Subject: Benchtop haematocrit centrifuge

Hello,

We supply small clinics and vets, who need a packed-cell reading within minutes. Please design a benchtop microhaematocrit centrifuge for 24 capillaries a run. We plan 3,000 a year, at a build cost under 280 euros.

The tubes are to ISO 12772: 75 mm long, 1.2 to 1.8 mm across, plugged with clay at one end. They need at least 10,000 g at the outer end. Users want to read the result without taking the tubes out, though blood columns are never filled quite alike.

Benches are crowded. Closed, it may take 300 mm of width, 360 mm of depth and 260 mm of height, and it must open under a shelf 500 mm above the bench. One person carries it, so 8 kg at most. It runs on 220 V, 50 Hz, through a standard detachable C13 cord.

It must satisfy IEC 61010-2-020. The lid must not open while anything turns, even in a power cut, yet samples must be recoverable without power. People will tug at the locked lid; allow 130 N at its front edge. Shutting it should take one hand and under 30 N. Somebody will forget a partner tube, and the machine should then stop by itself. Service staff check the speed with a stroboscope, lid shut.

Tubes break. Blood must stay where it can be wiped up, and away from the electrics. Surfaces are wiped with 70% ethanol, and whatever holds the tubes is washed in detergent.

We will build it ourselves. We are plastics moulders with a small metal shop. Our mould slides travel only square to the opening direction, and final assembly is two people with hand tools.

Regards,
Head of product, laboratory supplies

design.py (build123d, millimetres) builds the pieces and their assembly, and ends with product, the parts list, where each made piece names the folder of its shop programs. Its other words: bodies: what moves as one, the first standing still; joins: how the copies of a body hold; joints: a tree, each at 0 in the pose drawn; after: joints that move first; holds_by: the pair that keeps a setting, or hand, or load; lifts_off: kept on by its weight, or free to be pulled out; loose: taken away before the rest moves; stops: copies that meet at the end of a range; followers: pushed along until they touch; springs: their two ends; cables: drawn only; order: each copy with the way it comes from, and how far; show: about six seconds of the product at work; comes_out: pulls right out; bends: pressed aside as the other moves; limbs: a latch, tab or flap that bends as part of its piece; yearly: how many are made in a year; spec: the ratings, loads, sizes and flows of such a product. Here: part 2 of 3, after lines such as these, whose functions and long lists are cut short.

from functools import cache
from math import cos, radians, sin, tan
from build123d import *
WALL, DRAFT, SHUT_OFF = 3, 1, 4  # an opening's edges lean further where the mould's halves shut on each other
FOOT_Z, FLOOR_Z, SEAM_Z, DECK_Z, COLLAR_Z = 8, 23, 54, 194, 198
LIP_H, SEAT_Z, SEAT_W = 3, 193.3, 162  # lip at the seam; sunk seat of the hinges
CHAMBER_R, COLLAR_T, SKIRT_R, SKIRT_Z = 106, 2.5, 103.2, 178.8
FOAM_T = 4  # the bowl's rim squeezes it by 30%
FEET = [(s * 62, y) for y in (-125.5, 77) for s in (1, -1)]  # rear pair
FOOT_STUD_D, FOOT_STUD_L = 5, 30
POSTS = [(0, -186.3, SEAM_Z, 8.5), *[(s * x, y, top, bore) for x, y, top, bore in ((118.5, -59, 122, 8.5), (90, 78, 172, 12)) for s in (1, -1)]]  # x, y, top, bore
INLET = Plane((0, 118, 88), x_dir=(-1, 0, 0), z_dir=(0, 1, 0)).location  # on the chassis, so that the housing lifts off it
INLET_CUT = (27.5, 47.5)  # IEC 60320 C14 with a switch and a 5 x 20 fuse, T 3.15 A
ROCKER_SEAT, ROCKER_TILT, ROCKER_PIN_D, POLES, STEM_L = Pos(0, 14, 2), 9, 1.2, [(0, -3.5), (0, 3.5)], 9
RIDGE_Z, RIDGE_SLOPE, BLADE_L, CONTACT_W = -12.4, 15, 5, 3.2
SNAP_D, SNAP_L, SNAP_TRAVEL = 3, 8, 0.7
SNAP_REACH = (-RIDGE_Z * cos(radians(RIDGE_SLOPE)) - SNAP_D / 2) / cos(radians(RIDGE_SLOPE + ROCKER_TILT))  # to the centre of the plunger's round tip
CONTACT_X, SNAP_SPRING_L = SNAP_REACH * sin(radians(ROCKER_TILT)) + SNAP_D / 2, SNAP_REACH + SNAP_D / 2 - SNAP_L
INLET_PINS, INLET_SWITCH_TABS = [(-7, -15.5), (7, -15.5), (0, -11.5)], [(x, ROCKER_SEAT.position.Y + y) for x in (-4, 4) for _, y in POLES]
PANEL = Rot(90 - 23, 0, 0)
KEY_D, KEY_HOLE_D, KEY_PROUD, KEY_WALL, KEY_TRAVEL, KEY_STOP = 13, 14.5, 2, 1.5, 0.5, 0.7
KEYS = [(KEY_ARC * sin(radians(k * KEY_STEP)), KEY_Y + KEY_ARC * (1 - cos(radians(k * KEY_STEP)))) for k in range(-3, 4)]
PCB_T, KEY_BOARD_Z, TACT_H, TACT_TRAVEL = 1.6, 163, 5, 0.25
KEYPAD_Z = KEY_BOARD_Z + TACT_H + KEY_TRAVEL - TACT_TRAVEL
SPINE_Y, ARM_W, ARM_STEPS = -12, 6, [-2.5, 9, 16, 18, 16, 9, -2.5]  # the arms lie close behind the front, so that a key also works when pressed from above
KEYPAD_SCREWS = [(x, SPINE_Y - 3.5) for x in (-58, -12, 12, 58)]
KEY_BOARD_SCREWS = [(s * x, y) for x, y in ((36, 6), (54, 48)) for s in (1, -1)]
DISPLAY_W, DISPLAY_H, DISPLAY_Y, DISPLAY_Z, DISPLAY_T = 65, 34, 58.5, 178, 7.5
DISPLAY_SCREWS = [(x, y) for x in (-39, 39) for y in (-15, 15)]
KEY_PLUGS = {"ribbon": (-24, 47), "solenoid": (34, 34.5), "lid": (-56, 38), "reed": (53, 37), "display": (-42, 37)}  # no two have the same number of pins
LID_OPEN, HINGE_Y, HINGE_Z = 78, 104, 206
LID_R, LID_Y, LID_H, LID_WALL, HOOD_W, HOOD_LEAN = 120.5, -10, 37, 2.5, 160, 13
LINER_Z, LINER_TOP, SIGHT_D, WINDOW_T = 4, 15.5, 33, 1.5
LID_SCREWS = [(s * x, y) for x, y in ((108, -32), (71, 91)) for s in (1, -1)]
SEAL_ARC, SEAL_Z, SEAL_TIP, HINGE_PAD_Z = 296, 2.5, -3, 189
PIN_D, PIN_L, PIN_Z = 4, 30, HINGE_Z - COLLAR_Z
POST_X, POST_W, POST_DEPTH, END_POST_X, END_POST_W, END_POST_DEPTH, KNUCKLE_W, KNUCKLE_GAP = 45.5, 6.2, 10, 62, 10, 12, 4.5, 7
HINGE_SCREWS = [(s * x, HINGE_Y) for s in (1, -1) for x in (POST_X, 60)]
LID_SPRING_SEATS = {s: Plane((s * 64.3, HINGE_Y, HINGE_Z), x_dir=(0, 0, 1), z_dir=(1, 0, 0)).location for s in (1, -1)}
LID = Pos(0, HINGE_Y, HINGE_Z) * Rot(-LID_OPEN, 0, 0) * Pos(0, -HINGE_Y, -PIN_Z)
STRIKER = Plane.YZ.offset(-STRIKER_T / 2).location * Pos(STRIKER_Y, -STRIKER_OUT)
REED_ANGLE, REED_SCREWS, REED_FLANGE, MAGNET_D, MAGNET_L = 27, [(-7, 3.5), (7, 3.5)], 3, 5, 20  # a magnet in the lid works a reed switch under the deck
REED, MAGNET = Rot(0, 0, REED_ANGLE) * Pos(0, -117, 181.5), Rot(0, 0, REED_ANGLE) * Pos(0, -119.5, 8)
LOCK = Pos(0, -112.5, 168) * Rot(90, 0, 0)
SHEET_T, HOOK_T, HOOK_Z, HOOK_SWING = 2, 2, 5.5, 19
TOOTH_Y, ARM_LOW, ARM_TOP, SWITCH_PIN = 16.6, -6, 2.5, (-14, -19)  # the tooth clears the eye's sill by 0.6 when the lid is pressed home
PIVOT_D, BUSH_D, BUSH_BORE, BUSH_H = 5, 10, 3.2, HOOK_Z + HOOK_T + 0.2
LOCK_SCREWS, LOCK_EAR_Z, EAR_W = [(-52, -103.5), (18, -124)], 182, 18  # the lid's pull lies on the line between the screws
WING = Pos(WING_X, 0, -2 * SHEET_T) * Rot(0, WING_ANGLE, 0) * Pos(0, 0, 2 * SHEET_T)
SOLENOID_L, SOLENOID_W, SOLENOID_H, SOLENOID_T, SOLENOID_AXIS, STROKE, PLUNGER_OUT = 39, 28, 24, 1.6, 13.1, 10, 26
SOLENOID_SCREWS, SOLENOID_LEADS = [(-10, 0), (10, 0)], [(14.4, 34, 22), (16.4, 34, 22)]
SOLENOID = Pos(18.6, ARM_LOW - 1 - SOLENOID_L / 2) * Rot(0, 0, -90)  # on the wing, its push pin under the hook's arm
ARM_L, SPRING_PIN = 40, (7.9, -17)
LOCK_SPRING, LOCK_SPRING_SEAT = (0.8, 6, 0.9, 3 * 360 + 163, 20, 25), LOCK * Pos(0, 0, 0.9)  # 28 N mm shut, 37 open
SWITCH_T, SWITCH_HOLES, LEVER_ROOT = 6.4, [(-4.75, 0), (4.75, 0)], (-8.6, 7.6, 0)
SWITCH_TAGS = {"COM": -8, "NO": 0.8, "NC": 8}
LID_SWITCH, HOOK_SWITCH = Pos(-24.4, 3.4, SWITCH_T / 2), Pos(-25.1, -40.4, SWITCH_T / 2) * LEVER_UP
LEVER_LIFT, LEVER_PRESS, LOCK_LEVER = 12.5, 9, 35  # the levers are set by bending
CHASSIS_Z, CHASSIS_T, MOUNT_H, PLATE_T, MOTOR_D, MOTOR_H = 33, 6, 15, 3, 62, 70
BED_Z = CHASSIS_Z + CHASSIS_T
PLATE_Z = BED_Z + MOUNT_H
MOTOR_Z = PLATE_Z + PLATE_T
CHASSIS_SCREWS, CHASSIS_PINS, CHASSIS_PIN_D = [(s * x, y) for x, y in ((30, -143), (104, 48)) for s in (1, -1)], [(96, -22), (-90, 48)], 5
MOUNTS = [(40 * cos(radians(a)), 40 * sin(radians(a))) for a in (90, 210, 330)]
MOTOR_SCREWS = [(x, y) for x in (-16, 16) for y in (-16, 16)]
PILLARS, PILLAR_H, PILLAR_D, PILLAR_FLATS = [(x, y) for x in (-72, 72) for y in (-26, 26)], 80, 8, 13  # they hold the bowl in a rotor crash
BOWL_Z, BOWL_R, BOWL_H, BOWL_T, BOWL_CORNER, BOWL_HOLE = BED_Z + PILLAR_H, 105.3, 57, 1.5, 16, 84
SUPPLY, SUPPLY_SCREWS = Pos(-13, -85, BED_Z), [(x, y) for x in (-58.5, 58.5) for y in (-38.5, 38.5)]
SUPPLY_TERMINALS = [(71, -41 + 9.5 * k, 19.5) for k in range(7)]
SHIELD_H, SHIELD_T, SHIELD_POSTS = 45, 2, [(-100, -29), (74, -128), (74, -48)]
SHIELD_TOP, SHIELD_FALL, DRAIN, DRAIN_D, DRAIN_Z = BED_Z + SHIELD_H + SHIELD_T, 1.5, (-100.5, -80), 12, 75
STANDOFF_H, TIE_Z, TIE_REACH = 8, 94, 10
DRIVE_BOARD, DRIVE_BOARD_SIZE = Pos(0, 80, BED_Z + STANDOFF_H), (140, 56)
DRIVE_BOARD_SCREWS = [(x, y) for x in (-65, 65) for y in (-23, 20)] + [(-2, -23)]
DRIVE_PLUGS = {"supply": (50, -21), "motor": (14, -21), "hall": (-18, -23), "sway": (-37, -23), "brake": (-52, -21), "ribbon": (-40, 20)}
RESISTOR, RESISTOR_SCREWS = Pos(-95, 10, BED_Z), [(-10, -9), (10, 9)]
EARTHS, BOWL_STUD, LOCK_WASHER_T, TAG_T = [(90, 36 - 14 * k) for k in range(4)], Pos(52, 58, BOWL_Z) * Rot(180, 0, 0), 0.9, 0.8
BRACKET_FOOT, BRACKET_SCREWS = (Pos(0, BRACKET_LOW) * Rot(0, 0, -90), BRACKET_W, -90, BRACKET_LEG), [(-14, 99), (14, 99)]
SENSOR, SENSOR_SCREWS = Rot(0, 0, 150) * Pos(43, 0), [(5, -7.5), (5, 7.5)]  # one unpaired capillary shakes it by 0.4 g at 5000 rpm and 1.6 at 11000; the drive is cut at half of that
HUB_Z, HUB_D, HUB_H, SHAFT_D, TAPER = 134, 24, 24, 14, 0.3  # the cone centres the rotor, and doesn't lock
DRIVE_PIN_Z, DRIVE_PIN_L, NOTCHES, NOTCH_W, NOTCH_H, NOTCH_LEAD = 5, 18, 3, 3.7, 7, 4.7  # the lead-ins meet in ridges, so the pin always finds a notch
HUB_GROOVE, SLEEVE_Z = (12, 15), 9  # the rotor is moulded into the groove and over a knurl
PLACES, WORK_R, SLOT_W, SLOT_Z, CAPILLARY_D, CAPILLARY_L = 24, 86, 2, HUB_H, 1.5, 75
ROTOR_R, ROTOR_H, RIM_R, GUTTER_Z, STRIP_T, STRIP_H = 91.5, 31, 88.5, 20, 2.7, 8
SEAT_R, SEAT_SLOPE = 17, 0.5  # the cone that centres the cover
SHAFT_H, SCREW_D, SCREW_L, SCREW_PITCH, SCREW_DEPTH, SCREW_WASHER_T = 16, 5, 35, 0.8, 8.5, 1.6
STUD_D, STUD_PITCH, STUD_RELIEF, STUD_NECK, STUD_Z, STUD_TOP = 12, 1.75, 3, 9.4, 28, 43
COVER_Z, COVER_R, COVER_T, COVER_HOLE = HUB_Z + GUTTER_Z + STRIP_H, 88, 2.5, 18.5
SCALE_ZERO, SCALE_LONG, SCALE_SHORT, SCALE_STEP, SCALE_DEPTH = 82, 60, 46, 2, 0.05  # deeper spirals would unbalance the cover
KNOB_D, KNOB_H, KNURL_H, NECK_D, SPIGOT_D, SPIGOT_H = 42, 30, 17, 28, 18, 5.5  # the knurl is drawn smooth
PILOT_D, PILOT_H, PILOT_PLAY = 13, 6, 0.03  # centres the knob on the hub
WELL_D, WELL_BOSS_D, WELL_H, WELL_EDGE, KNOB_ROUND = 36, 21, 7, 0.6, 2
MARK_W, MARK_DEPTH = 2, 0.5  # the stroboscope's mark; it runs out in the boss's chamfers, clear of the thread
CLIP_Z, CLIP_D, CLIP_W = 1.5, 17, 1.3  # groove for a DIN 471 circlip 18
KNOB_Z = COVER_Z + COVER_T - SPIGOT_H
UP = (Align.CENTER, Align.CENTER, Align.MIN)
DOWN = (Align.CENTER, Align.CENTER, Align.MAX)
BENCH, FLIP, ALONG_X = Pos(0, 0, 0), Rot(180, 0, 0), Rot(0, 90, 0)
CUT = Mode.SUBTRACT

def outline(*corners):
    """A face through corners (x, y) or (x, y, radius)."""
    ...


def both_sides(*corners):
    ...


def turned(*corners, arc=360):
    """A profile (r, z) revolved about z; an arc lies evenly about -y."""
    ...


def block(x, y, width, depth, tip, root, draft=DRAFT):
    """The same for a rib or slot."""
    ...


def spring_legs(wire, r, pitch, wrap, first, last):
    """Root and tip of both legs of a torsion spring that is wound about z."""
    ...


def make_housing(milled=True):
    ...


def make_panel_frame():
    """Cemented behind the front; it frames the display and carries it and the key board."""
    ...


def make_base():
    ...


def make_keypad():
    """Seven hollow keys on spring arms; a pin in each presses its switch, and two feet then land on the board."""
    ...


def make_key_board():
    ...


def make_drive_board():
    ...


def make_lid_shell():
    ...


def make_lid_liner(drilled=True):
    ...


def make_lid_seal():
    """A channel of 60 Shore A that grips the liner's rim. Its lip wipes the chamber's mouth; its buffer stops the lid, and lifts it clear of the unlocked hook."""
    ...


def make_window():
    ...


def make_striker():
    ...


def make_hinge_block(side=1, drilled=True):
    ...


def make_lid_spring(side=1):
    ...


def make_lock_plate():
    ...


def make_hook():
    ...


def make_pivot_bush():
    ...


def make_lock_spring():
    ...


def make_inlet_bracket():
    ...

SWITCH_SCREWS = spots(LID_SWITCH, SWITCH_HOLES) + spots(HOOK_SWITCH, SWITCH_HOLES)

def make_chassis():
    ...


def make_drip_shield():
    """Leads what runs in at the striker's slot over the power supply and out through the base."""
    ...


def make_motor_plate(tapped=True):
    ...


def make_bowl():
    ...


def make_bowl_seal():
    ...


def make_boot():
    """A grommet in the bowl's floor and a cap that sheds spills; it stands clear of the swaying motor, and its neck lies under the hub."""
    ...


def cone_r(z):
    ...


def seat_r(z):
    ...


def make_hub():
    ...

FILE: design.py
def make_rotor():
    table, under, floor, seat, bead = SLOT_Z + SLOT_W, SLOT_Z - 2, GUTTER_Z - 3.5, COVER_Z - HUB_Z - 0.4, GUTTER_Z + 2.5
    with BuildPart() as rotor:
        add(turned((9, SLEEVE_Z), (15, SLEEVE_Z), (15.3, under, 3), (66, under, 8), (74, floor, 8), (ROTOR_R - 0.3, floor, 4), (ROTOR_R, ROTOR_H, 0.8), (RIM_R + 0.1, ROTOR_H, 0.5),
                   (RIM_R, GUTTER_Z, 1.5), (WORK_R, GUTTER_Z, 0.6), (WORK_R - 0.1, bead), (WORK_R - 1.5, bead), (WORK_R - 3, GUTTER_Z, 2), (76, GUTTER_Z, 3), (70, table, 2),
                   (22.5, table), (21, seat), (seat_r(seat), seat), (SEAT_R, SLOT_Z), (9, SLOT_Z)))
        add(make_hub(), mode=CUT)
        with PolarLocations(46, PLACES):
            add(block(0, 0, 62, SLOT_W, SLOT_Z, seat + 1, 8), mode=CUT)
    return rotor.part


def make_rim_strip():
    """80 Shore A, against the capillaries' cut ends; its groove pinches it by 0.2."""
    with BuildPart() as strip:
        add(turned((WORK_R, 0, 0.6), (WORK_R + STRIP_T, 0, 1.5), (WORK_R + STRIP_T, STRIP_H), (WORK_R, STRIP_H)))
    return strip.part


def spiral(percent):
    """A line of the reader; every tenth of the column is bold."""
    half = 0.125 if percent % 10 else 0.25
    radii = {a: SCALE_ZERO - percent / 100 * (SCALE_LONG + (SCALE_SHORT - SCALE_LONG) * a / 350) for a in range(0, 351, 14)}
    left, right = [Edge.make_spline([Vector(r + side, 0).rotate(Axis.Z, a) for a, r in radii.items()]) for side in (-half, half)]
    return Face(Wire([left, right, *[Edge.make_line(left @ k, right @ k) for k in (0, 1)]]))


def make_cover(drilled=True):
    """It lies within the rotor's rim, which a fingertip holds while the reader is turned by its lip."""
    under, cone, lip, depth = COVER_Z - HUB_Z, 2, COVER_T + 3.5, 0.15
    with BuildPart() as cover:
        add(turned((0, 0), (COVER_R, 0), (COVER_R - 0.1, lip, 0.6), (COVER_R - 1.9, lip, 0.6), (COVER_R - 2, COVER_T), (0, COVER_T)))
        # a cone that seats in the rotor and keeps the capillaries' inner ends in their slots
        add(turned((SEAT_R - 0.6, 0), (SEAT_R - 0.4, -cone), (seat_r(under - cone), -cone), (seat_r(under), 0)))
        # the reader: six index lines, and spirals on the face next to the capillaries
        with Locations((0, 0, COVER_T)), PolarLocations(SCALE_ZERO - SCALE_LONG / 2, 6, start_angle=22.5):
            Box(SCALE_LONG + 3, 0.5, 2 * depth, mode=CUT)
        if drilled:
            Hole(COVER_HOLE / 2)
    return cover.part.cut(Compound([Solid.extrude(spiral(percent), (0, 0, SCALE_DEPTH)) for percent in range(0, 101, SCALE_STEP)]))


def make_knob():
    r, spigot, groove, under, bore, pilot = KNOB_D / 2, SPIGOT_D / 2, CLIP_D / 2, KNOB_H - KNURL_H, STUD_D / 2, PILOT_D / 2
    with BuildPart() as knob:
        add(turned((bore, PILOT_H + 0.2), (pilot, PILOT_H), (pilot, 0), (spigot, 0), (spigot, CLIP_Z), (groove, CLIP_Z), (groove, CLIP_Z + CLIP_W), (spigot, CLIP_Z + CLIP_W),
                   (spigot, SPIGOT_H), (NECK_D / 2, SPIGOT_H), (NECK_D / 2, under), (r - 1, under), (r, under + 1), (r, KNOB_H, KNOB_ROUND), (bore, KNOB_H)))
        with BuildSketch(Plane.XY.offset(KNOB_H)):
            Circle(WELL_D / 2)
            Circle(WELL_BOSS_D / 2, mode=CUT)
        extrude(amount=-WELL_H, mode=CUT)
        chamfer(knob.edges().filter_by(GeomType.CIRCLE).group_by(Axis.Z)[-1].sort_by(SortBy.RADIUS)[:3], WELL_EDGE)
        with Locations(((WELL_BOSS_D / 2 + bore) / 2, 0, KNOB_H)):
            Box(WELL_BOSS_D / 2 - bore + 1, MARK_W, 2 * MARK_DEPTH, mode=CUT)
    return knob.part


# Bought parts
def washer(bore, outside, t):
    with BuildPart() as part:
        Cylinder(outside / 2, t, align=UP)
        Hole(bore / 2)
    return part.part


def spring_pin(d, length):
    with BuildPart() as part:
        Cylinder(d / 2, length, align=UP)
        chamfer(part.edges().filter_by(GeomType.CIRCLE), d / 10)
        Hole(0.3 * d)
        Box(0.12 * d, d, length, align=(Align.CENTER, Align.MIN, Align.MIN), mode=CUT)
    return part.part


def dowel(d, length, edge):
    with BuildPart() as part:
        Cylinder(d / 2, length, align=UP)
        chamfer(part.edges().filter_by(GeomType.CIRCLE), edge)
    return part.part


def make_switch_pin():
    return turned((0, -6), (1.2, -6), (1.5, -5.1), (1.5, 0), (2.6, 0), (2.6, 1.8, 1.5), (0, 1.8))


def make_bowl_stud():
    return turned((0, 0), (2.75, 0), (2.75, 1), (2, 1), (2, 10), (0, 10))


def screw(d, length):
    head, high = {2: (4, 1.6), 2.2: (4.2, 1.8), 2.9: (5.5, 2.4), 3: (5.6, 2.4), 3.5: (6.6, 2.9), 4: (8, 3.1)}[d]
    with BuildPart() as part:
        add(turned((0, -length), (d / 2, -length), (d / 2, 0), (head / 2, 0), (head / 2, high, high / 2), (0, high)))
        with Locations((0, 0, high)), PolarLocations(0, 2, angular_range=180):
            Box(0.9 * d, 0.2 * d, high, mode=CUT)
    return part.part


def nut(d, flats, length):
    with BuildPart() as part:
        with BuildSketch():
            RegularPolygon(flats / 2, 6, major_radius=False)
        extrude(amount=length)
        Hole(d / 2)
    return part.part


def standoff(d, pitch, flats, length, stud):
    with BuildPart() as part:
        Cylinder(0.59 * flats, length, align=UP)
        chamfer(part.edges().filter_by(GeomType.CIRCLE), 0.08 * flats)
        with BuildSketch():
            RegularPolygon(flats / 2, 6, major_radius=False, rotation=30)
        extrude(amount=length, mode=Mode.INTERSECT)
        with Locations((0, 0, length)):
            Hole(d / 2, 2 * d)
        Cylinder(d / 2 - 0.65 * pitch, 1.5 * pitch, align=DOWN)
        with Locations((0, 0, -1.5 * pitch)):
            Cylinder(d / 2, stud - 1.5 * pitch, align=DOWN)
        chamfer(part.edges().group_by(Axis.Z)[0], 0.6 * pitch)
    return part.part


def make_foot():
    return turned((0, 0), (14, 0, 2), (14, FOOT_Z, 4.5), (9, FOOT_Z), (9, FOOT_Z - 2), (0, FOOT_Z - 2))


def make_foot_stud():
    return turned((0, -2), (9, -2), (9, 0), (FOOT_STUD_D / 2, 0), (FOOT_STUD_D / 2, FOOT_STUD_L), (0, FOOT_STUD_L))


def make_mount_rubber():
    return turned((0, 1.5), (7.5, 1.5), (7.5, MOUNT_H - 1.5), (0, MOUNT_H - 1.5))


def make_mount_stud():
    return turned((0, 1.5), (7.2, 1.5), (7.2, 0), (2, 0), (2, -10), (0, -10))


def make_bowl_screw():
    with BuildPart() as part:
        add(turned((0, -12), (4, -12), (4, 0), (6.5, 0), (7.5, 0.8), (7.5, 4.5), (6.5, 5.3), (0, 5.3)))
        with BuildSketch():
            RegularPolygon(6.51, 6, major_radius=False)
        extrude(amount=12, both=True, mode=Mode.INTERSECT)
    return part.part


def make_bowl_washer_lip():
    return turned((4.35, 0.3), (4.6, -0.15), (4.8, -0.15), (5.3, 0), (5.3, 1), (4.8, 1.15), (4.6, 1.15), (4.35, 0.7))


def make_sway_sensor():
    with BuildPart() as sensor:
        Box(16, 21, PCB_T, align=UP)
        with Locations((-1, 0, PCB_T)):
            Box(4, 4, 1.5, align=UP)
        with Locations(SENSOR_SCREWS):
            Hole(1.6)
    return sensor.part


def make_reed_switch():
    with BuildPart() as reed:
        Box(23, 14, REED_FLANGE, align=UP)
        Box(23, 7, 6, align=(Align.CENTER, Align.MAX, Align.MIN))
        with Locations(REED_SCREWS):
            Hole(1.6)
    return reed.part


def make_lead_tie():
    """Round a pillar, and the leads that pass beside it."""
    with BuildPart() as tie:
        with BuildSketch():
            for across, mode in ((PILLAR_FLATS + 2, Mode.ADD), (PILLAR_FLATS, CUT)):
                SlotCenterPoint((2, 0), (6.4, 0), across, mode=mode)
        extrude(amount=1.25, both=True)
        with Locations((2, PILLAR_FLATS / 2 + 2)):
            Box(5, 3.6, 4.7)
    return tie.part


def make_motor():
    with BuildPart() as motor:
        Cylinder(MOTOR_D / 2, MOTOR_H, align=UP)
        chamfer(motor.edges().filter_by(GeomType.CIRCLE), 1)
        with Locations((0, 0, MOTOR_H)):
            Hole(7.05, MOTOR_H - 5)
        with Locations(MOTOR_SCREWS):
            Hole(2, 8)
    return motor.part


def make_rotor_screw():
    with BuildPart() as part:
        add(turned((0, -SCREW_L), (SCREW_D / 2, -SCREW_L), (SCREW_D / 2, 0), (4.25, 0), (4.25, SCREW_D, 0.5), (0, SCREW_D)))
        with BuildSketch(Plane.XY.offset(SCREW_D)):
            RegularPolygon(2, 6, major_radius=False)
        extrude(amount=-2.75, mode=CUT)
    return part.part


def make_motor_shaft():
    r, foot = SHAFT_D / 2, MOTOR_Z + 5 - HUB_Z
    with BuildPart() as shaft:
        add(turned((0, foot), (r, foot), (r, 0), (cone_r(SHAFT_H), SHAFT_H, 0.5), (0, SHAFT_H)))
        with Locations((0, 0, SHAFT_H)):
            Hole(SCREW_D / 2, SCREW_DEPTH)
        with Locations((0, 0, DRIVE_PIN_Z)):
            Cylinder(1.5, SHAFT_D, rotation=(0, 90, 0), mode=CUT)
    return shaft.part


def make_supply():
    with BuildPart() as supply:
        Box(159, 97, 30, align=UP)
        with Locations((71, 0, 17)):
            Box(17, 97, 13, align=UP, mode=CUT)
        with Locations(SUPPLY_TERMINALS):
            Cylinder(3.3, 2.5, align=DOWN)
        with Locations(SUPPLY_SCREWS):  # its maker allows a screw 2 deep
            Hole(1.5, 3)
    return supply.part


def make_resistor():
    with BuildPart() as resistor:
        Box(14, 27, 14, align=UP)
        Box(27, 27, 2, align=UP)
        with Locations((0, 0, 8)):
            Cylinder(1, 48, rotation=(90, 0, 0))
        with Locations(RESISTOR_SCREWS):
            Hole(1.6)
    return resistor.part


def make_earth_tag():
    with BuildPart() as tag:
        Cylinder(4.25, TAG_T, align=UP)
        Box(7.6, 3.4, TAG_T, align=(Align.MIN, Align.CENTER, Align.MIN))
        Hole(2.15)
        add(Pos(7, 0, 2) * ALONG_X * washer(2.4, 4, 4.8))
    return tag.part


def make_earth_sleeve():
    with BuildPart() as sleeve:
        add(Pos(7.8, 0, 2) * ALONG_X * washer(4.06, 4.9, 10.5))
        fillet(sleeve.edges().filter_by(GeomType.CIRCLE).group_by(Axis.X)[-1].sort_by(SortBy.RADIUS)[-1], 0.2)
    return sleeve.part


def make_inlet():
    half, contacts = INLET_CUT[0] / 2, [make_contact_blade(), make_fixed_contact()]
    with BuildPart() as inlet:
        Box(31, 51.5, 3, align=UP)
        Box(INLET_CUT[0] - 0.4, INLET_CUT[1] - 0.4, 24, align=DOWN)
        extrude(Pos(0, -13.5, 3) * both_sides((12.3, -8.3), (12.3, 3.3), (7.3, 8.3)), 16.5, (0, 0, -1), mode=CUT)
        with Locations((0, 0, 1.5)), Locations(INLET_PINS):
            Box(2, 4, 16, align=DOWN)
        with Locations((0, 0, -24)), Locations(INLET_PINS + INLET_SWITCH_TABS):
            Box(0.8, 4.8, 8, align=DOWN)
        with Locations(ROCKER_SEAT):
            Box(19.2, 13, 2 * (STEM_L + 1), mode=CUT)
            Cylinder(ROCKER_PIN_D / 2 + 0.05, 15, rotation=(90, 0, 0), mode=CUT)
            with Locations(POLES):
                Box(2 * CONTACT_X, CONTACT_W + 2, 2 * (1.5 - RIDGE_Z), mode=CUT)
                add(contacts, mode=CUT)
        with Locations((0, 0.3, 3)):  # fuse drawer
            Box(23, 7, 1)
        extrude(Plane.XZ * both_sides((half + 0.8, -SHEET_T - 0.1), (half - 0.5, -SHEET_T - 7)), 4, both=True)
    return inlet.part


def make_rocker():
    with BuildPart() as rocker:
        extrude(Plane.XZ * outline((-8.8, 3.2), (0, 1.8), (8.8, 3.2), (8.2, -3), (-8.2, -3)), 6.4, both=True)
        Cylinder(ROCKER_PIN_D / 2, 14.6, rotation=(90, 0, 0))
        with Locations(POLES):
            Cylinder(SNAP_D / 2 + 0.9, STEM_L, align=DOWN)
            Cylinder(SNAP_D / 2 + 0.05, STEM_L, align=DOWN, mode=CUT)
    return rocker.part


def make_rocker_plunger():
    with BuildPart() as plunger:
        Sphere(SNAP_D / 2)
        Cylinder(SNAP_D / 2, SNAP_L - SNAP_D / 2, align=UP)
    return plunger.part


def make_contact_blade():
    half, foot = CONTACT_W / 2, RIDGE_Z - BLADE_L
    eaves = RIDGE_Z - half * tan(radians(RIDGE_SLOPE))
    with BuildPart() as blade:
        extrude(Plane.XZ * outline((-half, foot), (half, foot), (half, eaves), (0, RIDGE_Z), (-half, eaves)), half, both=True)
    return blade.part


def make_fixed_contact():
    with BuildPart() as contact:
        with BuildSketch(Plane.XZ), Locations((-CONTACT_X, -SNAP_REACH)):
            add(outline((0, 0.7), (-3, 0.7), (-3, -BLADE_L), (-1.8, -BLADE_L), (-1.8, -0.5), (0, -0.5)))
        extrude(amount=CONTACT_W / 2, both=True)
    return contact.part


def make_display():
    with BuildPart() as display:
        Box(84, 42, PCB_T, align=DOWN)
        Box(DISPLAY_W + 2, DISPLAY_H + 2, DISPLAY_T, align=UP)
        with Locations(DISPLAY_SCREWS):
            Hole(1.25)
    return display.part


def make_tact_switch():
    with BuildPart() as switch:
        Box(6, 6, 3.5, align=UP)
        with GridLocations(0, 4.5, 1, 2):
            Box(9, 0.7, 0.3, align=UP)
        with Locations((0, 0, 3.5)):
            Hole(1.8, 0.8 + TACT_TRAVEL)
    return switch.part


def make_tact_button():
    with BuildPart() as button:
        with Locations((0, 0, TACT_H)):
            Cylinder(1.75, 2.3, align=DOWN)
        chamfer(button.faces().sort_by(Axis.Z)[-1].edges(), 0.15)
    return button.part


def make_circlip():
    inner, lug = CLIP_D / 2, 3.9
    with BuildPart() as clip:
        with BuildSketch() as flat:
            with Locations((0, 0.48)):
                Circle(inner + 1.92)
            with Locations((-3.8, -0.6 * inner), (3.8, -0.6 * inner)):
                Rectangle(4, inner + lug, align=(Align.CENTER, Align.MAX))
            Circle(inner + lug, mode=Mode.INTERSECT)
            Circle(inner, mode=CUT)
            Rectangle(3.6, inner + 2 * lug, align=(Align.CENTER, Align.MAX), mode=CUT)
            fillet(flat.vertices(), 0.36)
            with Locations((-3.8, -9.68), (3.8, -9.68)):
                Circle(1, mode=CUT)
        extrude(amount=1.2)
    return clip.part


def make_microswitch():
    with BuildPart() as switch:
        with Locations((0, 2.2)):
            Box(19.8, 10.2, SWITCH_T)
        with Locations([(x, -6.1) for x in SWITCH_TAGS.values()]):
            Box(0.5, 6.4, 3.2)
        with Locations(SWITCH_HOLES):
            Hole(1.15)
        with Locations(LEVER_ROOT):
            Cylinder(0.65, 3.8, mode=CUT)
    return switch.part


def make_switch_lever():
    with BuildPart() as lever:
        Cylinder(0.6, 3.6)
        Box(LOCK_LEVER, 0.3, 3.6, align=(Align.MIN, Align.CENTER, Align.CENTER))
    return lever.part


def make_solenoid_frame():
    with BuildPart() as frame:
        Box(SOLENOID_L, SOLENOID_W, SOLENOID_T, align=UP)
        with GridLocations(SOLENOID_L - SOLENOID_T, 0, 2, 1):
            Box(SOLENOID_T, SOLENOID_W, SOLENOID_H, align=UP)
        with Locations(SOLENOID_SCREWS):
            Hole(1.5, SOLENOID_T)
        with Locations(Pos(-SOLENOID_L / 2, 0, SOLENOID_AXIS) * ALONG_X):
            Cylinder(5, 0.3 * SOLENOID_L, align=UP)
            Hole(1.6)
        with Locations(Pos(0, 0, SOLENOID_AXIS) * ALONG_X):
            Cylinder(5.1, SOLENOID_L, align=UP, mode=CUT)
    return frame.part


def make_solenoid_coil():
    inside, across = SOLENOID_L - 2 * SOLENOID_T, 2 * (SOLENOID_H - SOLENOID_AXIS)
    with BuildPart() as coil:
        with Locations(Pos(0, 0, SOLENOID_AXIS) * ALONG_X):
            Cylinder(across / 2 - 0.4, inside)
            with Locations((0, 0, 0.5 - inside / 2), (0, 0, inside / 2 - 0.5)):
                Box(across, SOLENOID_W - 0.5, 1)
            Hole(5.1)
        with Locations(SOLENOID_LEADS):
            Cylinder(0.6, 25.6, rotation=(90, 0, 0), align=UP)
    return coil.part


def make_plunger():
    face, end = -0.2 * SOLENOID_L, SOLENOID_L / 2 + PLUNGER_OUT - STROKE
    with BuildPart() as plunger:
        with Locations(Pos(face, 0, SOLENOID_AXIS) * ALONG_X):
            Cylinder(5, end - face, align=UP)
            Cylinder(1.5, 0.3 * SOLENOID_L + STROKE + 1, align=DOWN)
        with Locations(Pos(end - 9, 0, SOLENOID_AXIS) * ALONG_X):
            Cylinder(6.6, 0.6, align=UP)
        with Locations((end - 4, 0, SOLENOID_AXIS)):
            Box(8, 3, 10, mode=CUT)
        with Locations(Pos(end - 4.2, 0, SOLENOID_AXIS) * Rot(90, 0, 0)):
            Hole(1.5)
    return plunger.part


def on(frame, points, z, part, turn=Rot(0, 0, 0)):
    return [frame * Pos(x, y, z) * turn * part for x, y, *_ in points]


ROCKER = INLET * ROCKER_SEAT
ROCKER_OFF = ROCKER * Rot(0, -ROCKER_TILT, 0)
SWITCHES = [LOCK * LID_SWITCH, LOCK * HOOK_SWITCH]
COIL = LOCK * WING * SOLENOID
SENSOR_BOARD = SENSOR * Pos(0, 0, MOTOR_Z + STANDOFF_H)
STANDOFFS = {"Standoff": (3, 0.5, 5.5, STANDOFF_H, 6), "Shield post": (4, 0.7, 7, SHIELD_H, 8), "Pillar": (PILLAR_D, 1.25, PILLAR_FLATS, PILLAR_H, 12)}
EARTH_TAGS = [*[Pos(x, y, BED_Z) for x, y in EARTHS], BOWL_STUD * Pos(0, 0, 1)]

# Threads in metal that have no spring washer or nut to lock them carry a dry nylon patch, since a liquid locker crazes ABS
if __name__ == "__main__":
    mount_stud, hinge_pin, grooved_pin, board_standoff = make_mount_stud(), dowel(PIN_D, PIN_L, 0.4), make_switch_pin(), standoff(*STANDOFFS["Standoff"])
    microswitch, switch_lever, capillary = make_microswitch(), make_switch_lever(), washer(1.1, CAPILLARY_D, CAPILLARY_L)
    earth_tag, earth_sleeve, lock_washer, lock_nut = make_earth_tag(), make_earth_sleeve(), washer(4.1, 7.6, LOCK_WASHER_T), nut(4, 7, 5)
    screw_m2, screw_m4, short_screw, small_screw, plastic_screw, case_screw = screw(2, 10), screw(4, 8), screw(3, 6), screw(2.2, 6.5), screw(2.9, 9.5), screw(3.5, 13)
    assembly = Compound(children=[
        BENCH * make_base(),  # Base-1
        BENCH * make_housing(),  # Housing-1
        Pos(0, 0, CHASSIS_Z) * make_chassis(),  # Chassis-1
        *on(BENCH, CHASSIS_SCREWS, BED_Z, case_screw),  # Chassis screw
        *on(BENCH, FEET, 0, make_foot()),  # Foot
        *on(BENCH, FEET, FOOT_Z, make_foot_stud()),  # Foot stud
        *on(BENCH, MOUNTS, BED_Z, make_mount_rubber()),  # Mount rubber
        *on(BENCH, MOUNTS, BED_Z, mount_stud),  # Mount stud
        *on(BENCH, MOUNTS, PLATE_Z, mount_stud, FLIP),  # Mount stud
        *on(BENCH, MOUNTS, MOTOR_Z, lock_nut),  # Lock nut
        Pos(0, 0, PLATE_Z) * make_motor_plate(),  # Motor plate-1
        Pos(0, 0, MOTOR_Z) * make_motor(),  # Motor-1
        Pos(0, 0, HUB_Z) * make_motor_shaft(),  # Motor shaft-1
        Pos(-DRIVE_PIN_L / 2, 0, HUB_Z + DRIVE_PIN_Z) * ALONG_X * spring_pin(3, DRIVE_PIN_L),  # Drive pin-1
        *on(BENCH, MOTOR_SCREWS, PLATE_Z, lock_washer, FLIP),  # Motor washer
        *on(BENCH, MOTOR_SCREWS, PLATE_Z - LOCK_WASHER_T, screw(4, 10), FLIP),  # Motor screw
        SUPPLY * make_supply(),  # Power supply-1
        *on(SUPPLY, SUPPLY_SCREWS, -CHASSIS_T, screw(3, 8), FLIP),  # Supply screw
        *on(BENCH, SHIELD_POSTS, BED_Z, standoff(*STANDOFFS["Shield post"])),  # Shield post
        BENCH * make_drip_shield(),  # Drip shield-1
        *on(BENCH, SHIELD_POSTS, SHIELD_TOP, screw_m4),  # Shield screw
        *on(DRIVE_BOARD, DRIVE_BOARD_SCREWS, -STANDOFF_H, board_standoff),  # Standoff
        DRIVE_BOARD * make_drive_board(),  # Drive board-1
        *on(DRIVE_BOARD, DRIVE_BOARD_SCREWS, PCB_T, short_screw),  # Board screw
        *on(SENSOR, SENSOR_SCREWS, MOTOR_Z, board_standoff),  # Standoff
        SENSOR_BOARD * make_sway_sensor(),  # Sway sensor-1
        *on(SENSOR_BOARD, SENSOR_SCREWS, PCB_T, short_screw),  # Board screw
        RESISTOR * make_resistor(),  # Brake resistor-1
        *on(RESISTOR, RESISTOR_SCREWS, 2, short_screw),  # Resistor screw
        *[place * earth_tag for place in EARTH_TAGS],  # Earth tag
        *[place * earth_sleeve for place in EARTH_TAGS],  # Earth sleeve
        *[place * Pos(0, 0, TAG_T) * lock_washer for place in EARTH_TAGS],  # Earth washer
        *on(BENCH, EARTHS, BED_Z + TAG_T + LOCK_WASHER_T, screw_m4),  # Earth screw
        EARTH_TAGS[-1] * Pos(0, 0, TAG_T + LOCK_WASHER_T) * lock_nut,  # Earth nut-1
        BOWL_STUD * make_bowl_stud(),  # Earth stud-1
        INLET * make_inlet_bracket(),  # Inlet bracket-1
        *on(BENCH, BRACKET_SCREWS, BED_Z + SHEET_T, screw_m4),  # Bracket screw
        *on(BENCH, PILLARS, BED_Z, standoff(*STANDOFFS["Pillar"])),  # Pillar
        *[Pos(x, y, TIE_Z) * Rot(0, 0, 180 * (x < 0)) * make_lead_tie() for x, y in PILLARS],  # Lead tie
        Pos(0, 0, BOWL_Z) * make_bowl(),  # Bowl-1
        Pos(0, 0, BOWL_Z) * make_boot(),  # Boot-1
        *on(BENCH, PILLARS, BOWL_Z + BOWL_T, washer(10.6, 14, 1)),  # Bowl washer
        *on(BENCH, PILLARS, BOWL_Z + BOWL_T, make_bowl_washer_lip()),  # Bowl washer lip
        *on(BENCH, PILLARS, BOWL_Z + BOWL_T + 1, make_bowl_screw()),  # Bowl screw
        Pos(0, 0, SKIRT_Z - FOAM_T) * make_bowl_seal(),  # Bowl seal-1
        *[Pos(x, y, top - WALL) * FLIP * case_screw for x, y, top, _ in POSTS],  # Case screw
        INLET * make_inlet(),  # Mains inlet-1
        ROCKER_OFF * make_rocker(),  # Rocker-1
        *on(ROCKER_OFF, POLES, -SNAP_SPRING_L, washer(2.2, 2.8, SNAP_SPRING_L)),  # Rocker spring
        *on(ROCKER_OFF, POLES, -SNAP_REACH, make_rocker_plunger()),  # Rocker plunger
        *on(ROCKER, POLES, 0, make_contact_blade()),  # Contact blade
        *on(ROCKER, POLES, 0, make_fixed_contact()),  # Fixed contact
        PANEL * make_panel_frame(),  # Panel frame-1
        PANEL * Pos(0, DISPLAY_Y, DISPLAY_Z) * make_display(),  # Display-1
        *on(PANEL * Pos(0, DISPLAY_Y), DISPLAY_SCREWS, DISPLAY_Z - PCB_T, small_screw, FLIP),  # Display screw
        PANEL * Pos(0, 0, KEY_BOARD_Z - PCB_T) * make_key_board(),  # Key board-1
        *on(PANEL, KEYS, KEY_BOARD_Z, make_tact_switch()),  # Tact switch
        *on(PANEL, KEYS, KEY_BOARD_Z, make_tact_button()),  # Tact button
        PANEL * Pos(0, 0, KEYPAD_Z) * make_keypad(),  # Keypad-1
        *on(PANEL, KEYPAD_SCREWS, KEY_BOARD_Z - PCB_T, small_screw, FLIP),  # Keypad screw
        *on(PANEL, KEY_BOARD_SCREWS, KEY_BOARD_Z - PCB_T, plastic_screw, FLIP),  # Panel screw
        LOCK * make_lock_plate(),  # Lock plate-1
        *on(BENCH, LOCK_SCREWS, LOCK_EAR_Z - SHEET_T, plastic_screw, FLIP),  # Lock screw
        LOCK * make_pivot_bush(),  # Pivot bush-1
        LOCK * Pos(0, 0, HOOK_Z) * make_hook(),  # Hook-1
        LOCK * Pos(0, 0, BUSH_H) * washer(3.2, 9, 0.8),  # Pivot washer-1
        LOCK * Pos(0, 0, BUSH_H + 0.8) * nut(3, 5.5, 4),  # Pivot nut-1
        LOCK * Pos(0, 0, -SHEET_T) * FLIP * screw(3, 16),  # Pivot screw-1
        LOCK * Pos(*SWITCH_PIN, HOOK_Z + HOOK_T) * grooved_pin,  # Switch pin-1
        LOCK * Pos(*SPRING_PIN, -SHEET_T) * FLIP * grooved_pin,  # Anchor pin-1
        COIL * make_solenoid_frame(),  # Solenoid frame-1
        COIL * make_solenoid_coil(),  # Solenoid coil-1
        COIL * Pos(STROKE, 0, 0) * make_plunger(),  # Plunger-1
        LOCK_SPRING_SEAT * make_lock_spring(),  # Lock spring-1
        *on(COIL, SOLENOID_SCREWS, -SHEET_T, screw(3, 4), FLIP),  # Solenoid screw
        *[place * microswitch for place in SWITCHES],  # Microswitch
        *[place * Pos(LEVER_ROOT) * Rot(0, 0, LEVER_LIFT - pressed) * switch_lever for place, pressed in zip(SWITCHES, (0, LEVER_PRESS))],  # Switch lever
        *on(LOCK, SWITCH_SCREWS, SWITCH_T, screw_m2),  # Switch screw
        *on(LOCK, SWITCH_SCREWS, -SHEET_T, nut(2, 4, 1.6), FLIP),  # Switch nut
        REED * make_reed_switch(),  # Reed switch-1
        *on(REED, REED_SCREWS, 0, plastic_screw, FLIP),  # Reed screw
        Pos(POST_X, HINGE_Y, SEAT_Z) * make_hinge_block(),  # Hinge block-1
        Pos(-POST_X, HINGE_Y, SEAT_Z) * make_hinge_block(-1),  # Left hinge block-1
        *on(BENCH, HINGE_SCREWS, HINGE_PAD_Z, washer(3.2, 7, 0.5), FLIP),  # Hinge washer
        *on(BENCH, HINGE_SCREWS, HINGE_PAD_Z - 0.5, screw(3, 10), FLIP),  # Hinge screw
        *[Pos(s * (END_POST_X + END_POST_W / 2), HINGE_Y, HINGE_Z) * Rot(0, -90 * s, 0) * hinge_pin for s in (1, -1)],  # Hinge pin
        LID_SPRING_SEATS[1] * make_lid_spring(),  # Lid spring-1
        LID_SPRING_SEATS[-1] * make_lid_spring(-1),  # Left lid spring-1
        LID * make_lid_liner(),  # Lid liner-1
        LID * make_lid_shell(),  # Lid shell-1
        LID * make_lid_seal(),  # Lid seal-1

        LID * Pos(0, 0, LID_H - LID_WALL - WINDOW_T) * make_window(),  # Window-1
        LID * STRIKER * make_striker(),  # Striker-1
        LID * MAGNET * Pos(-MAGNET_L / 2, 0) * ALONG_X * dowel(MAGNET_D, MAGNET_L, 0.15),  # Magnet-1
        *on(LID, LID_SCREWS, LINER_TOP - LID_WALL, plastic_screw, FLIP),  # Lid screw
        Pos(0, 0, HUB_Z) * make_hub(),  # Hub-1
        Pos(0, 0, HUB_Z) * make_rotor(),  # Rotor-1
        Pos(0, 0, HUB_Z + GUTTER_Z) * make_rim_strip(),  # Rim strip-1
        *[Rot(0, 0, a) * Pos(WORK_R - CAPILLARY_L, 0, HUB_Z + SLOT_Z + CAPILLARY_D / 2) * ALONG_X * capillary for a in (0, 180)],  # Capillary
        Pos(0, 0, HUB_Z + STUD_TOP) * washer(5.1, 8.8, SCREW_WASHER_T),  # Rotor washer-1
        Pos(0, 0, HUB_Z + STUD_TOP + SCREW_WASHER_T) * make_rotor_screw(),  # Rotor screw-1
        Pos(0, 0, COVER_Z) * make_cover(),  # Reader cover-1
        Pos(0, 0, KNOB_Z) * make_knob(),  # Knob-1
        Pos(0, 0, KNOB_Z + CLIP_Z + 0.05) * make_circlip(),  # Circlip-1
    ])


def at(frame, *point):
    return list((frame * Pos(*point)).position)


def way(frame, *direction):
    return list((frame * Pos(*direction)).position - frame.position)


def copies(name, last, first=1):
    return [f"{name}-{k}" for k in range(first, last + 1)]


def put(names, direction, travel=30):
    return {"put": [names] if isinstance(names, str) else names, "from": direction, "travel": travel}


def thread(male, d, pitch, start, end, places=((0, 0),)):
    return [{"male": male, "d": d, "pitch": pitch, "from": [x, y, start], "to": [x, y, end]} for x, y in places]


def unit(name, material, finish, grams, **more):
    return {"bought": name, "material": material, "finish": finish, "grams": grams, **more}


def cable(d, colour, *points):
    """A lead that runs from its first terminal through the points to its last."""
    ways = [list((Vector(b) - Vector(a)).normalized()) for a, b in zip([points[0], *points], [*points[1:], points[-1]])]
    return {"d": d, "finish": f"{colour} plastic", "through": [["frame", list(p), w] for p, w in zip(points, ways)]}


def drive_plug(name, offset=0):
    x, y = DRIVE_PLUGS[name]
    path = [(-14, 12), (-1, 5)] if name in ("supply", "motor", "brake") else [(0, 24), (0, PCB_T)]  # screw terminals open to the edge
    return [at(DRIVE_BOARD, x + offset, y + back, z) for back, z in path]


def key_plug(name, offset=0):
    x, y = KEY_PLUGS[name]
    return [at(PANEL, x + offset, y, KEY_BOARD_Z - z) for z in (12, PCB_T)]


def terminal(k):
    x, y, z = SUPPLY_TERMINALS[k]
    return [at(SUPPLY, x, y, z), at(SUPPLY, x + 5, y, z + 14)]


def switch_tag(k, name):
    root, clear = [SWITCHES[k] * Pos(SWITCH_TAGS[name], y) for y in (-9, -13)]
    return [at(root, 0, 0, 0), at(Pos(0, -5, 0) * clear, 0, 0, 0)]


def spring(copy, seat, sizes, body):
    (_, first), (_, last) = spring_legs(*sizes)
    return {"copy": copy, "from": ["frame", at(seat, *first)], "to": [body, at(seat, *last)]}


def inlet_tab(x, y):
    return [at(INLET, x, y, z) for z in (-46, -32)]


def earth(k):
    return [at(EARTH_TAGS[k], 27, 0, 12), at(EARTH_TAGS[k], 19, 0, 2), at(EARTH_TAGS[k], 11, 0, 2)]


def tied(side, up=0):
    """Past the two pillars of one side, from front to back."""
    return [[x + side * TIE_REACH, y, TIE_Z + up] for x, y in PILLARS if x * side > 0]


ABOVE, BELOW, FRONT, BACK, RIGHT, LEFT = [0, 0, 1], [0, 0, -1], [0, -1, 0], [0, 1, 0], [1, 0, 0], [-1, 0, 0]
OUT, IN, LID_UP, LID_DOWN = way(PANEL, *ABOVE), way(PANEL, *BELOW), way(LID, *ABOVE), way(LID, *BELOW)
KEY_NAMES = ["mode", "up", "down", "start", "stop", "open", "pulse"]
SCREW_OFF, KNOB_OFF, LID_AJAR = 360 * 8, 360 * 7, LID_OPEN - 0.4
MOTOR = "brushless DC motor 24 V 100 W, 13000 rpm, Hall sensors, thermal cut-out 110 C, taper shaft, 62 x 70"
MOUNT, FOOT = "rubber buffer mount 15 x 15 M4, two studs 10 mm, 40 Shore A", "rubber foot with stud 28 x 8, M5 x 30"
MAINS = "IEC appliance inlet with switch and fuse, C14, 10 A, snap-in, 2 mm, rocker 3 N; its springs 0.75 N/mm, wire 0.3, free length 7, 6 active coils"
TACT, TAG = "tactile switch 6 x 6 x 5, surface mount, 2.6 N", "crimp ring terminal M4, blue, 1.5-2.5 mm2"
MICRO = f"subminiature microswitch with {LOCK_LEVER} mm lever, 20 x 10, 5 A, 0.25 N"
BONDED = "bonded seal M8, 8.7 x 14 x 1, stainless and nitrile"
PUSH = "pull or push solenoid 24 V, 30 W at 10% duty, frame 39 x 28 x 24, stroke 10"  # ordered without its spring; 6 N at the start of its stroke
MADE = {
    "Housing": ("ABS V0", "#e2e1de plastic"), "Base": ("ABS V0", "#9dabc2 plastic"), "Keypad": ("ABS", "#b4bfd2 plastic"),
    "Lid shell": ("PC-ABS", "#e2e1de plastic"), "Lid liner": ("PC-ABS", "#c6c7c2 plastic"), "Lid seal": ("rubber EPDM", "#d9d4d4 plastic"),
    "Window": ("PC", "clear"), "Striker": ("stainless steel 304", "stainless steel"), "Hinge block": ("zinc", "nickel"), "Left hinge block": ("zinc", "nickel"),
    **dict.fromkeys(("Lid spring", "Left lid spring"), ("spring steel", "zinc steel")), "Lock spring": ("stainless spring steel 301", "stainless steel"),
    "Lock plate": ("galvanised steel DX51D", "zinc steel"), "Hook": ("stainless steel 304", "stainless steel"), "Pivot bush": ("brass C360", "brass"),
    "Chassis": ("mild steel S235", "zinc steel"), "Motor plate": ("galvanised steel DX51D", "zinc steel"), "Inlet bracket": ("galvanised steel DX51D", "zinc steel"),
    "Bowl": ("stainless steel 304", "polished stainless steel"), "Boot": ("rubber EPDM", "black rubber"),
    "Bowl seal": ("foam", "black rubber"), "Drip shield": ("ABS V0", "#e2e1de plastic"),
    "Hub": ("stainless steel 303", "stainless steel"), "Rotor": ("PA6-GF30", "#77767a plastic"), "Rim strip": ("rubber EPDM", "white plastic"),
    "Panel frame": ("ABS V0", "#e2e1de plastic"), "Reader cover": ("PC", "clear"), "Knob": ("aluminium 6061-T6", "aluminium"),
    "Key board": ("FR4", "green plastic"), "Drive board": ("FR4", "green plastic")}
THREADS = {
    "Hub": thread(True, STUD_D, STUD_PITCH, STUD_Z + STUD_RELIEF, STUD_TOP),
    "Knob": thread(False, STUD_D, STUD_PITCH, PILOT_H, KNOB_H)}

product = {
    "name": "Microhaematocrit centrifuge, 24 places",
    "yearly": 3000,
    "pieces": {
        **{name: {"folder": name.lower().replace(" ", "_"), "material": material, "finish": finish, "threads": THREADS.get(name, [])} for name, (material, finish) in MADE.items()},
        "Foot": unit(FOOT, "rubber", "black rubber", 5),
        "Foot stud": unit(FOOT, "zinc steel", "zinc steel", 9, threads=thread(True, FOOT_STUD_D, 0.8, 0, FOOT_STUD_L)),
        "Mount rubber": unit(MOUNT, "rubber NR", "black rubber", 2.4),
        "Mount stud": unit(MOUNT, "zinc steel", "zinc steel", 3, threads=thread(True, 4, 0.7, 0, -10)),
        "Motor": unit(MOTOR, "steel", "black paint", 1150, threads=thread(False, 4, 0.7, 0, 8, MOTOR_SCREWS)),
        "Motor shaft": unit(MOTOR, "stainless steel", "stainless steel", 100, threads=thread(False, SCREW_D, SCREW_PITCH, SHAFT_H, SHAFT_H - SCREW_DEPTH)),
        "Power supply": unit("enclosed power supply 24 V 150 W, 6.5 A, with overload cut-out, 159 x 97 x 30", "aluminium", "aluminium", 480, threads=thread(False, 3, 0.5, 0, 3, SUPPLY_SCREWS)),
        "Brake resistor": unit("aluminium-housed resistor 22 ohm, 25 W", "aluminium", "brass", 14),
        "Earth tag": unit(TAG, "copper, tinned", "tin", 0.74),
        "Earth sleeve": unit(TAG, "pvc", "blue plastic", 0.09),
        "Earth stud": unit("weld stud M4 x 10, ISO 13918 PT, stainless A2", "stainless steel 304", "stainless steel", 0.9, threads=thread(True, 4, 0.7, 2, 10)),
        **{name: unit(f"male-female hexagon standoff M{d} x {length} + {stud}, {flats} across flats, {metal}", metal, metal, grams,
                      threads=thread(True, d, pitch, -1.5 * pitch, -stud) + thread(False, d, pitch, length, length - 2 * d))
           for (name, (d, pitch, flats, length, stud)), metal, grams in zip(STANDOFFS.items(), ("brass", "brass", "zinc steel"), (1.78, 16.2, 89))},
        "Bowl washer": unit(BONDED, "stainless steel 316", "stainless steel", 0.51),
        "Bowl washer lip": unit(BONDED, "rubber NBR", "black rubber", 0.04),
        "Mains inlet": unit(MAINS, "PA6", "black plastic", 27),
        "Rocker": unit(MAINS, "PC", "red plastic", 1.5),
        **{name: unit(MAINS, "brass, silver-plated", "silver", grams) for name, grams in (("Rocker plunger", 0.45), ("Contact blade", 0.4), ("Fixed contact", 0.25))},
        "Rocker spring": unit(MAINS, "stainless spring steel 301", "stainless steel", 0.04),
        "Display": unit("backlit segment LCD module 5 V 0.2 W, I2C, 84 x 42", "glass", "#b4cc12 plastic", 35),
        "Tact switch": unit(TACT, "PA6", "black plastic", 0.25),
        "Tact button": unit(TACT, "POM", "grey plastic", 0.03),
        "Microswitch": unit(MICRO, "PBT", "black plastic", 1.6),
        "Switch lever": unit(MICRO, "stainless steel 301", "stainless steel", 0.3),
        "Sway sensor": unit("accelerometer module ADXL335, 3 g, analogue, 5 V 0.002 W, 21 x 16", "FR4", "blue plastic", 1.5),
        "Reed switch": unit("flange-mount reed switch, normally open, 10 to 15 AT, 0.5 A, 23 x 14 x 6", "PBT", "black plastic", 3),
        "Solenoid frame": unit(PUSH, "zinc steel", "zinc steel", 37.61, threads=thread(False, 3, 0.5, 0, SOLENOID_T, SOLENOID_SCREWS)),
        "Solenoid coil": unit(PUSH, "copper wire", "black tape", 57.81),
        "Plunger": unit(PUSH, "nickel-plated steel", "steel", 26.68),
        **{name: unit("grooved pin 3 x 6, round head, steel, ISO 8746", "mild steel", "zinc steel", 0.5) for name in ("Switch pin", "Anchor pin")},
        "Drive pin": unit("slotted spring pin ISO 8752 3 x 18, heavy duty, stainless", "stainless spring steel 301", "stainless steel", 0.6),
        "Hinge pin": unit("ISO2338 4x30", "stainless steel 303", "stainless steel", 3),
        "Pivot washer": unit("large or penny washer ISO7093 M3, 9 x 0.8, zinc steel", "mild steel", "zinc steel", 0.35),
        **{name: unit("spring lock washer M4, DIN 127 B, 4.1 x 7.6 x 0.9", "zinc steel", "zinc steel", 0.2) for name in ("Motor washer", "Earth washer")},
        "Rotor washer": unit("spring lock washer M5, DIN 7980, square section, 5.1 x 8.8 x 1.6", "stainless spring steel 301", "stainless steel", 0.4),
        "Rotor screw": unit("ISO4762 M5x35", "stainless steel 304", "stainless steel", 7),
        "Bowl screw": unit("ISO4017 M8x12", "stainless steel 304", "stainless steel", 10.5),
        "Capillary": unit("haematocrit capillary ISO 12772, 75 x 1.5", "glass", "clear", 0.2, prop=True),
        "Lead tie": unit("cable tie 2.5 x 100, nylon, 80 N", "PA6", "black plastic", 0.3, flexible=True),
        "Circlip": unit("shaft circlip DIN 471 18 x 1.2, groove 17 x 1.3", "stainless spring steel 301", "stainless steel", 1.1, flexible=True),
        **{name: {"bought": standard} for standard, names in {
            "ISO7045 M4x10": ["Motor screw"], "ISO7045 M4x8": ["Earth screw", "Shield screw", "Bracket screw"], "ISO7045 M3x8": ["Supply screw"], "ISO7045 M3x10": ["Hinge screw"],
            "ISO7045 M3x6": ["Board screw", "Resistor screw"], "ISO7045 M3x16": ["Pivot screw"], "ISO7045 M3x4": ["Solenoid screw"],
            "ISO7045 M2x10": ["Switch screw"], "TAPPING 3.5x13": ["Case screw", "Chassis screw"], "TAPPING 2.9x9.5": ["Panel screw", "Lock screw", "Lid screw", "Reed screw"],
            "TAPPING 2.2x6.5": ["Display screw", "Keypad screw"], "ISO10511 M4": ["Lock nut", "Earth nut"], "ISO10511 M3": ["Pivot nut"], "ISO4032 M2": ["Switch nut"],
            "ISO7089 M3": ["Hinge washer"], "MAGNET 5x20": ["Magnet"],
        }.items() for name in names}},
    "bodies": {
        "frame": ["Base-1"],
        "lid": ["Lid liner-1", "Lid shell-1", "Lid seal-1", "Window-1", "Striker-1", "Magnet-1", *copies("Lid screw", 4)],
        "shaft": ["Motor shaft-1", "Drive pin-1"], "rotor": ["Hub-1", "Rotor-1", "Rim strip-1", "Capillary-2"], "capillary": ["Capillary-1"],
        "screw": ["Rotor screw-1", "Rotor washer-1"], "knob": ["Knob-1", "Circlip-1"], "cover": ["Reader cover-1"],
        "hook": ["Hook-1", "Switch pin-1"], "plunger": ["Plunger-1"], "rocker": ["Rocker-1"], **{f"pole {k}": [f"Rocker plunger-{k}"] for k in (1, 2)},
        "lid switch": ["Switch lever-1"], "hook switch": ["Switch lever-2"],
        **{f"{name} switch": [f"Tact button-{k}"] for k, name in enumerate(KEY_NAMES, 1)}},
    "joins": [
        ["Rotor-1", "Hub-1", "overmould"], ["Lid shell-1", "Striker-1", "overmould"], ["Capillary-2", "Rotor-1", "rests"], ["Mains inlet-1", "Inlet bracket-1", "snap"],
        ["Drive pin-1", "Motor shaft-1", "press"], ["Switch pin-1", "Hook-1", "press"], ["Anchor pin-1", "Lock plate-1", "press"], ["Earth stud-1", "Bowl-1", "weld"],
        ["Hinge pin-1", "Hinge block-1", "press"], ["Hinge pin-2", "Left hinge block-1", "press"], ["Rim strip-1", "Rotor-1", "press"], ["Bowl seal-1", "Housing-1", "glue"],
        *[[f"Lead tie-{k}", f"Pillar-{k}", "tie"] for k in (1, 2, 3, 4)],
        ["Lid seal-1", "Lid liner-1", "glue"], ["Magnet-1", "Lid shell-1", "glue"], ["Panel frame-1", "Housing-1", "glue"], *[[switch, "Key board-1", "solder"] for switch in copies("Tact switch", 7)]],
    "joints": [
        {"name": "lid", "type": "hinge", "on": "frame", "moves": "lid", "at": [0, HINGE_Y, HINGE_Z], "axis": RIGHT, "range": [0, LID_OPEN]},
        # the motor also sways on its rubber mounts, which pass their first resonance at about 700 rpm
        {"name": "spin", "type": "hinge", "on": "frame", "moves": "shaft", "at": [0, 0, HUB_Z], "axis": ABOVE},
        {"name": "rotor", "type": "slide", "on": "shaft", "moves": "rotor", "at": [0, 0, HUB_Z], "axis": ABOVE, "range": [0, 30], "comes_out": True, "lifts_off": True, "after": {"knob": KNOB_OFF, "screw": SCREW_OFF}},
        {"name": "capillary", "type": "slide", "on": "rotor", "moves": "capillary", "at": [50, 0, HUB_Z + SLOT_Z], "axis": ABOVE, "range": [0, 300], "loose": True, "after": {"knob": KNOB_OFF}},
        {"name": "screw", "type": "screw", "on": "shaft", "moves": "screw", "at": [0, 0, HUB_Z + STUD_TOP], "axis": ABOVE, "pitch": SCREW_PITCH, "range": [0, SCREW_OFF], "comes_out": True, "after": {"knob": KNOB_OFF}},
        # at 0 the knob clamps the cover's cone in the rotor
        {"name": "knob", "type": "screw", "on": "rotor", "moves": "knob", "at": [0, 0, KNOB_Z], "axis": ABOVE, "pitch": STUD_PITCH, "range": [0, KNOB_OFF], "comes_out": True},
        {"name": "reader", "type": "hinge", "on": "knob", "moves": "cover", "at": [0, 0, COVER_Z], "axis": ABOVE, "after": {"knob": 90}, "holds_by": ["Knob-1", "Reader cover-1"]},
        {"name": "hook", "type": "hinge", "on": "frame", "moves": "hook", "at": at(LOCK, 0, 0, HOOK_Z + HOOK_T / 2), "axis": FRONT, "range": [0, HOOK_SWING]},
        {"name": "plunger", "type": "slide", "on": "frame", "moves": "plunger", "at": at(COIL, 0, 0, SOLENOID_AXIS), "axis": ABOVE, "range": [0, STROKE]},
        {"name": "power", "type": "hinge", "on": "frame", "moves": "rocker", "at": at(ROCKER, 0, 0, 0), "axis": ABOVE, "range": [0, 2 * ROCKER_TILT], "holds_by": ["Rocker plunger-1", "Contact blade-1"]},
        *[{"name": f"pole {k}", "type": "slide", "on": "rocker", "moves": f"pole {k}", "at": at(ROCKER_OFF, x, y, -STEM_L), "axis": way(ROCKER_OFF, *ABOVE), "range": [0, SNAP_TRAVEL]}
          for k, (x, y) in enumerate(POLES, 1)],
        *[{"name": name, "type": "hinge", "on": "frame", "moves": name, "at": at(place, *LEVER_ROOT), "axis": way(place, *BELOW), "range": [-pressed, 10.5 - pressed]}
          for name, place, pressed in zip(("lid switch", "hook switch"), SWITCHES, (0, LEVER_PRESS))],
        *[{"name": f"{name} switch", "type": "slide", "on": "frame", "moves": f"{name} switch", "at": at(PANEL, x, y, KEY_BOARD_Z + TACT_H), "axis": IN, "range": [0, TACT_TRAVEL]}
          for name, (x, y) in zip(KEY_NAMES, KEYS)]],
    "limbs": [{"name": f"{name} key", "of": "Keypad-1", "box": [[x - 9, SPINE_Y + 0.1, -6], [x + 9, y + 9, 45]], "at": at(PANEL, x, SPINE_Y, KEYPAD_Z + arm + KEY_WALL / 2), "axis": LEFT,
               "range": [0, KEY_TRAVEL / radians(y - SPINE_Y)]} for name, (x, y), arm in zip(KEY_NAMES, KEYS, ARM_STEPS)],
    "stops": [
        {"joint": "lid", "at": 0, "between": ["Lid liner-1", "Housing-1"]}, {"joint": "lid", "at": LID_OPEN, "between": ["Lid seal-1", "Housing-1"]},
        {"joint": "rotor", "at": 0, "between": ["Hub-1", "Motor shaft-1"]}, {"joint": "hook", "at": HOOK_SWING, "between": ["Hook-1", "Lock plate-1"]},
        {"joint": "plunger", "at": 0, "between": ["Plunger-1", "Lock plate-1"]}, {"joint": "plunger", "at": STROKE, "between": ["Plunger-1", "Solenoid frame-1"]}],
    "followers": [
        {"joint": "hook", "between": ["Hook-1", "Striker-1", "Plunger-1"], "toward": -1},
        {"joint": "lid switch", "between": ["Switch lever-1", "Striker-1"], "toward": -1},
        {"joint": "hook switch", "between": ["Switch lever-2", "Switch pin-1"], "toward": -1},
        *[{"joint": f"pole {k}", "between": [f"Rocker plunger-{k}", f"Contact blade-{k}"], "toward": -1} for k in (1, 2)],
        *[{"joint": f"{name} switch", "between": [f"Tact button-{k}", f"{name} key"], "toward": -1} for k, name in enumerate(KEY_NAMES, 1)]],
    "bends": [["Lid seal-1", "Housing-1"]],
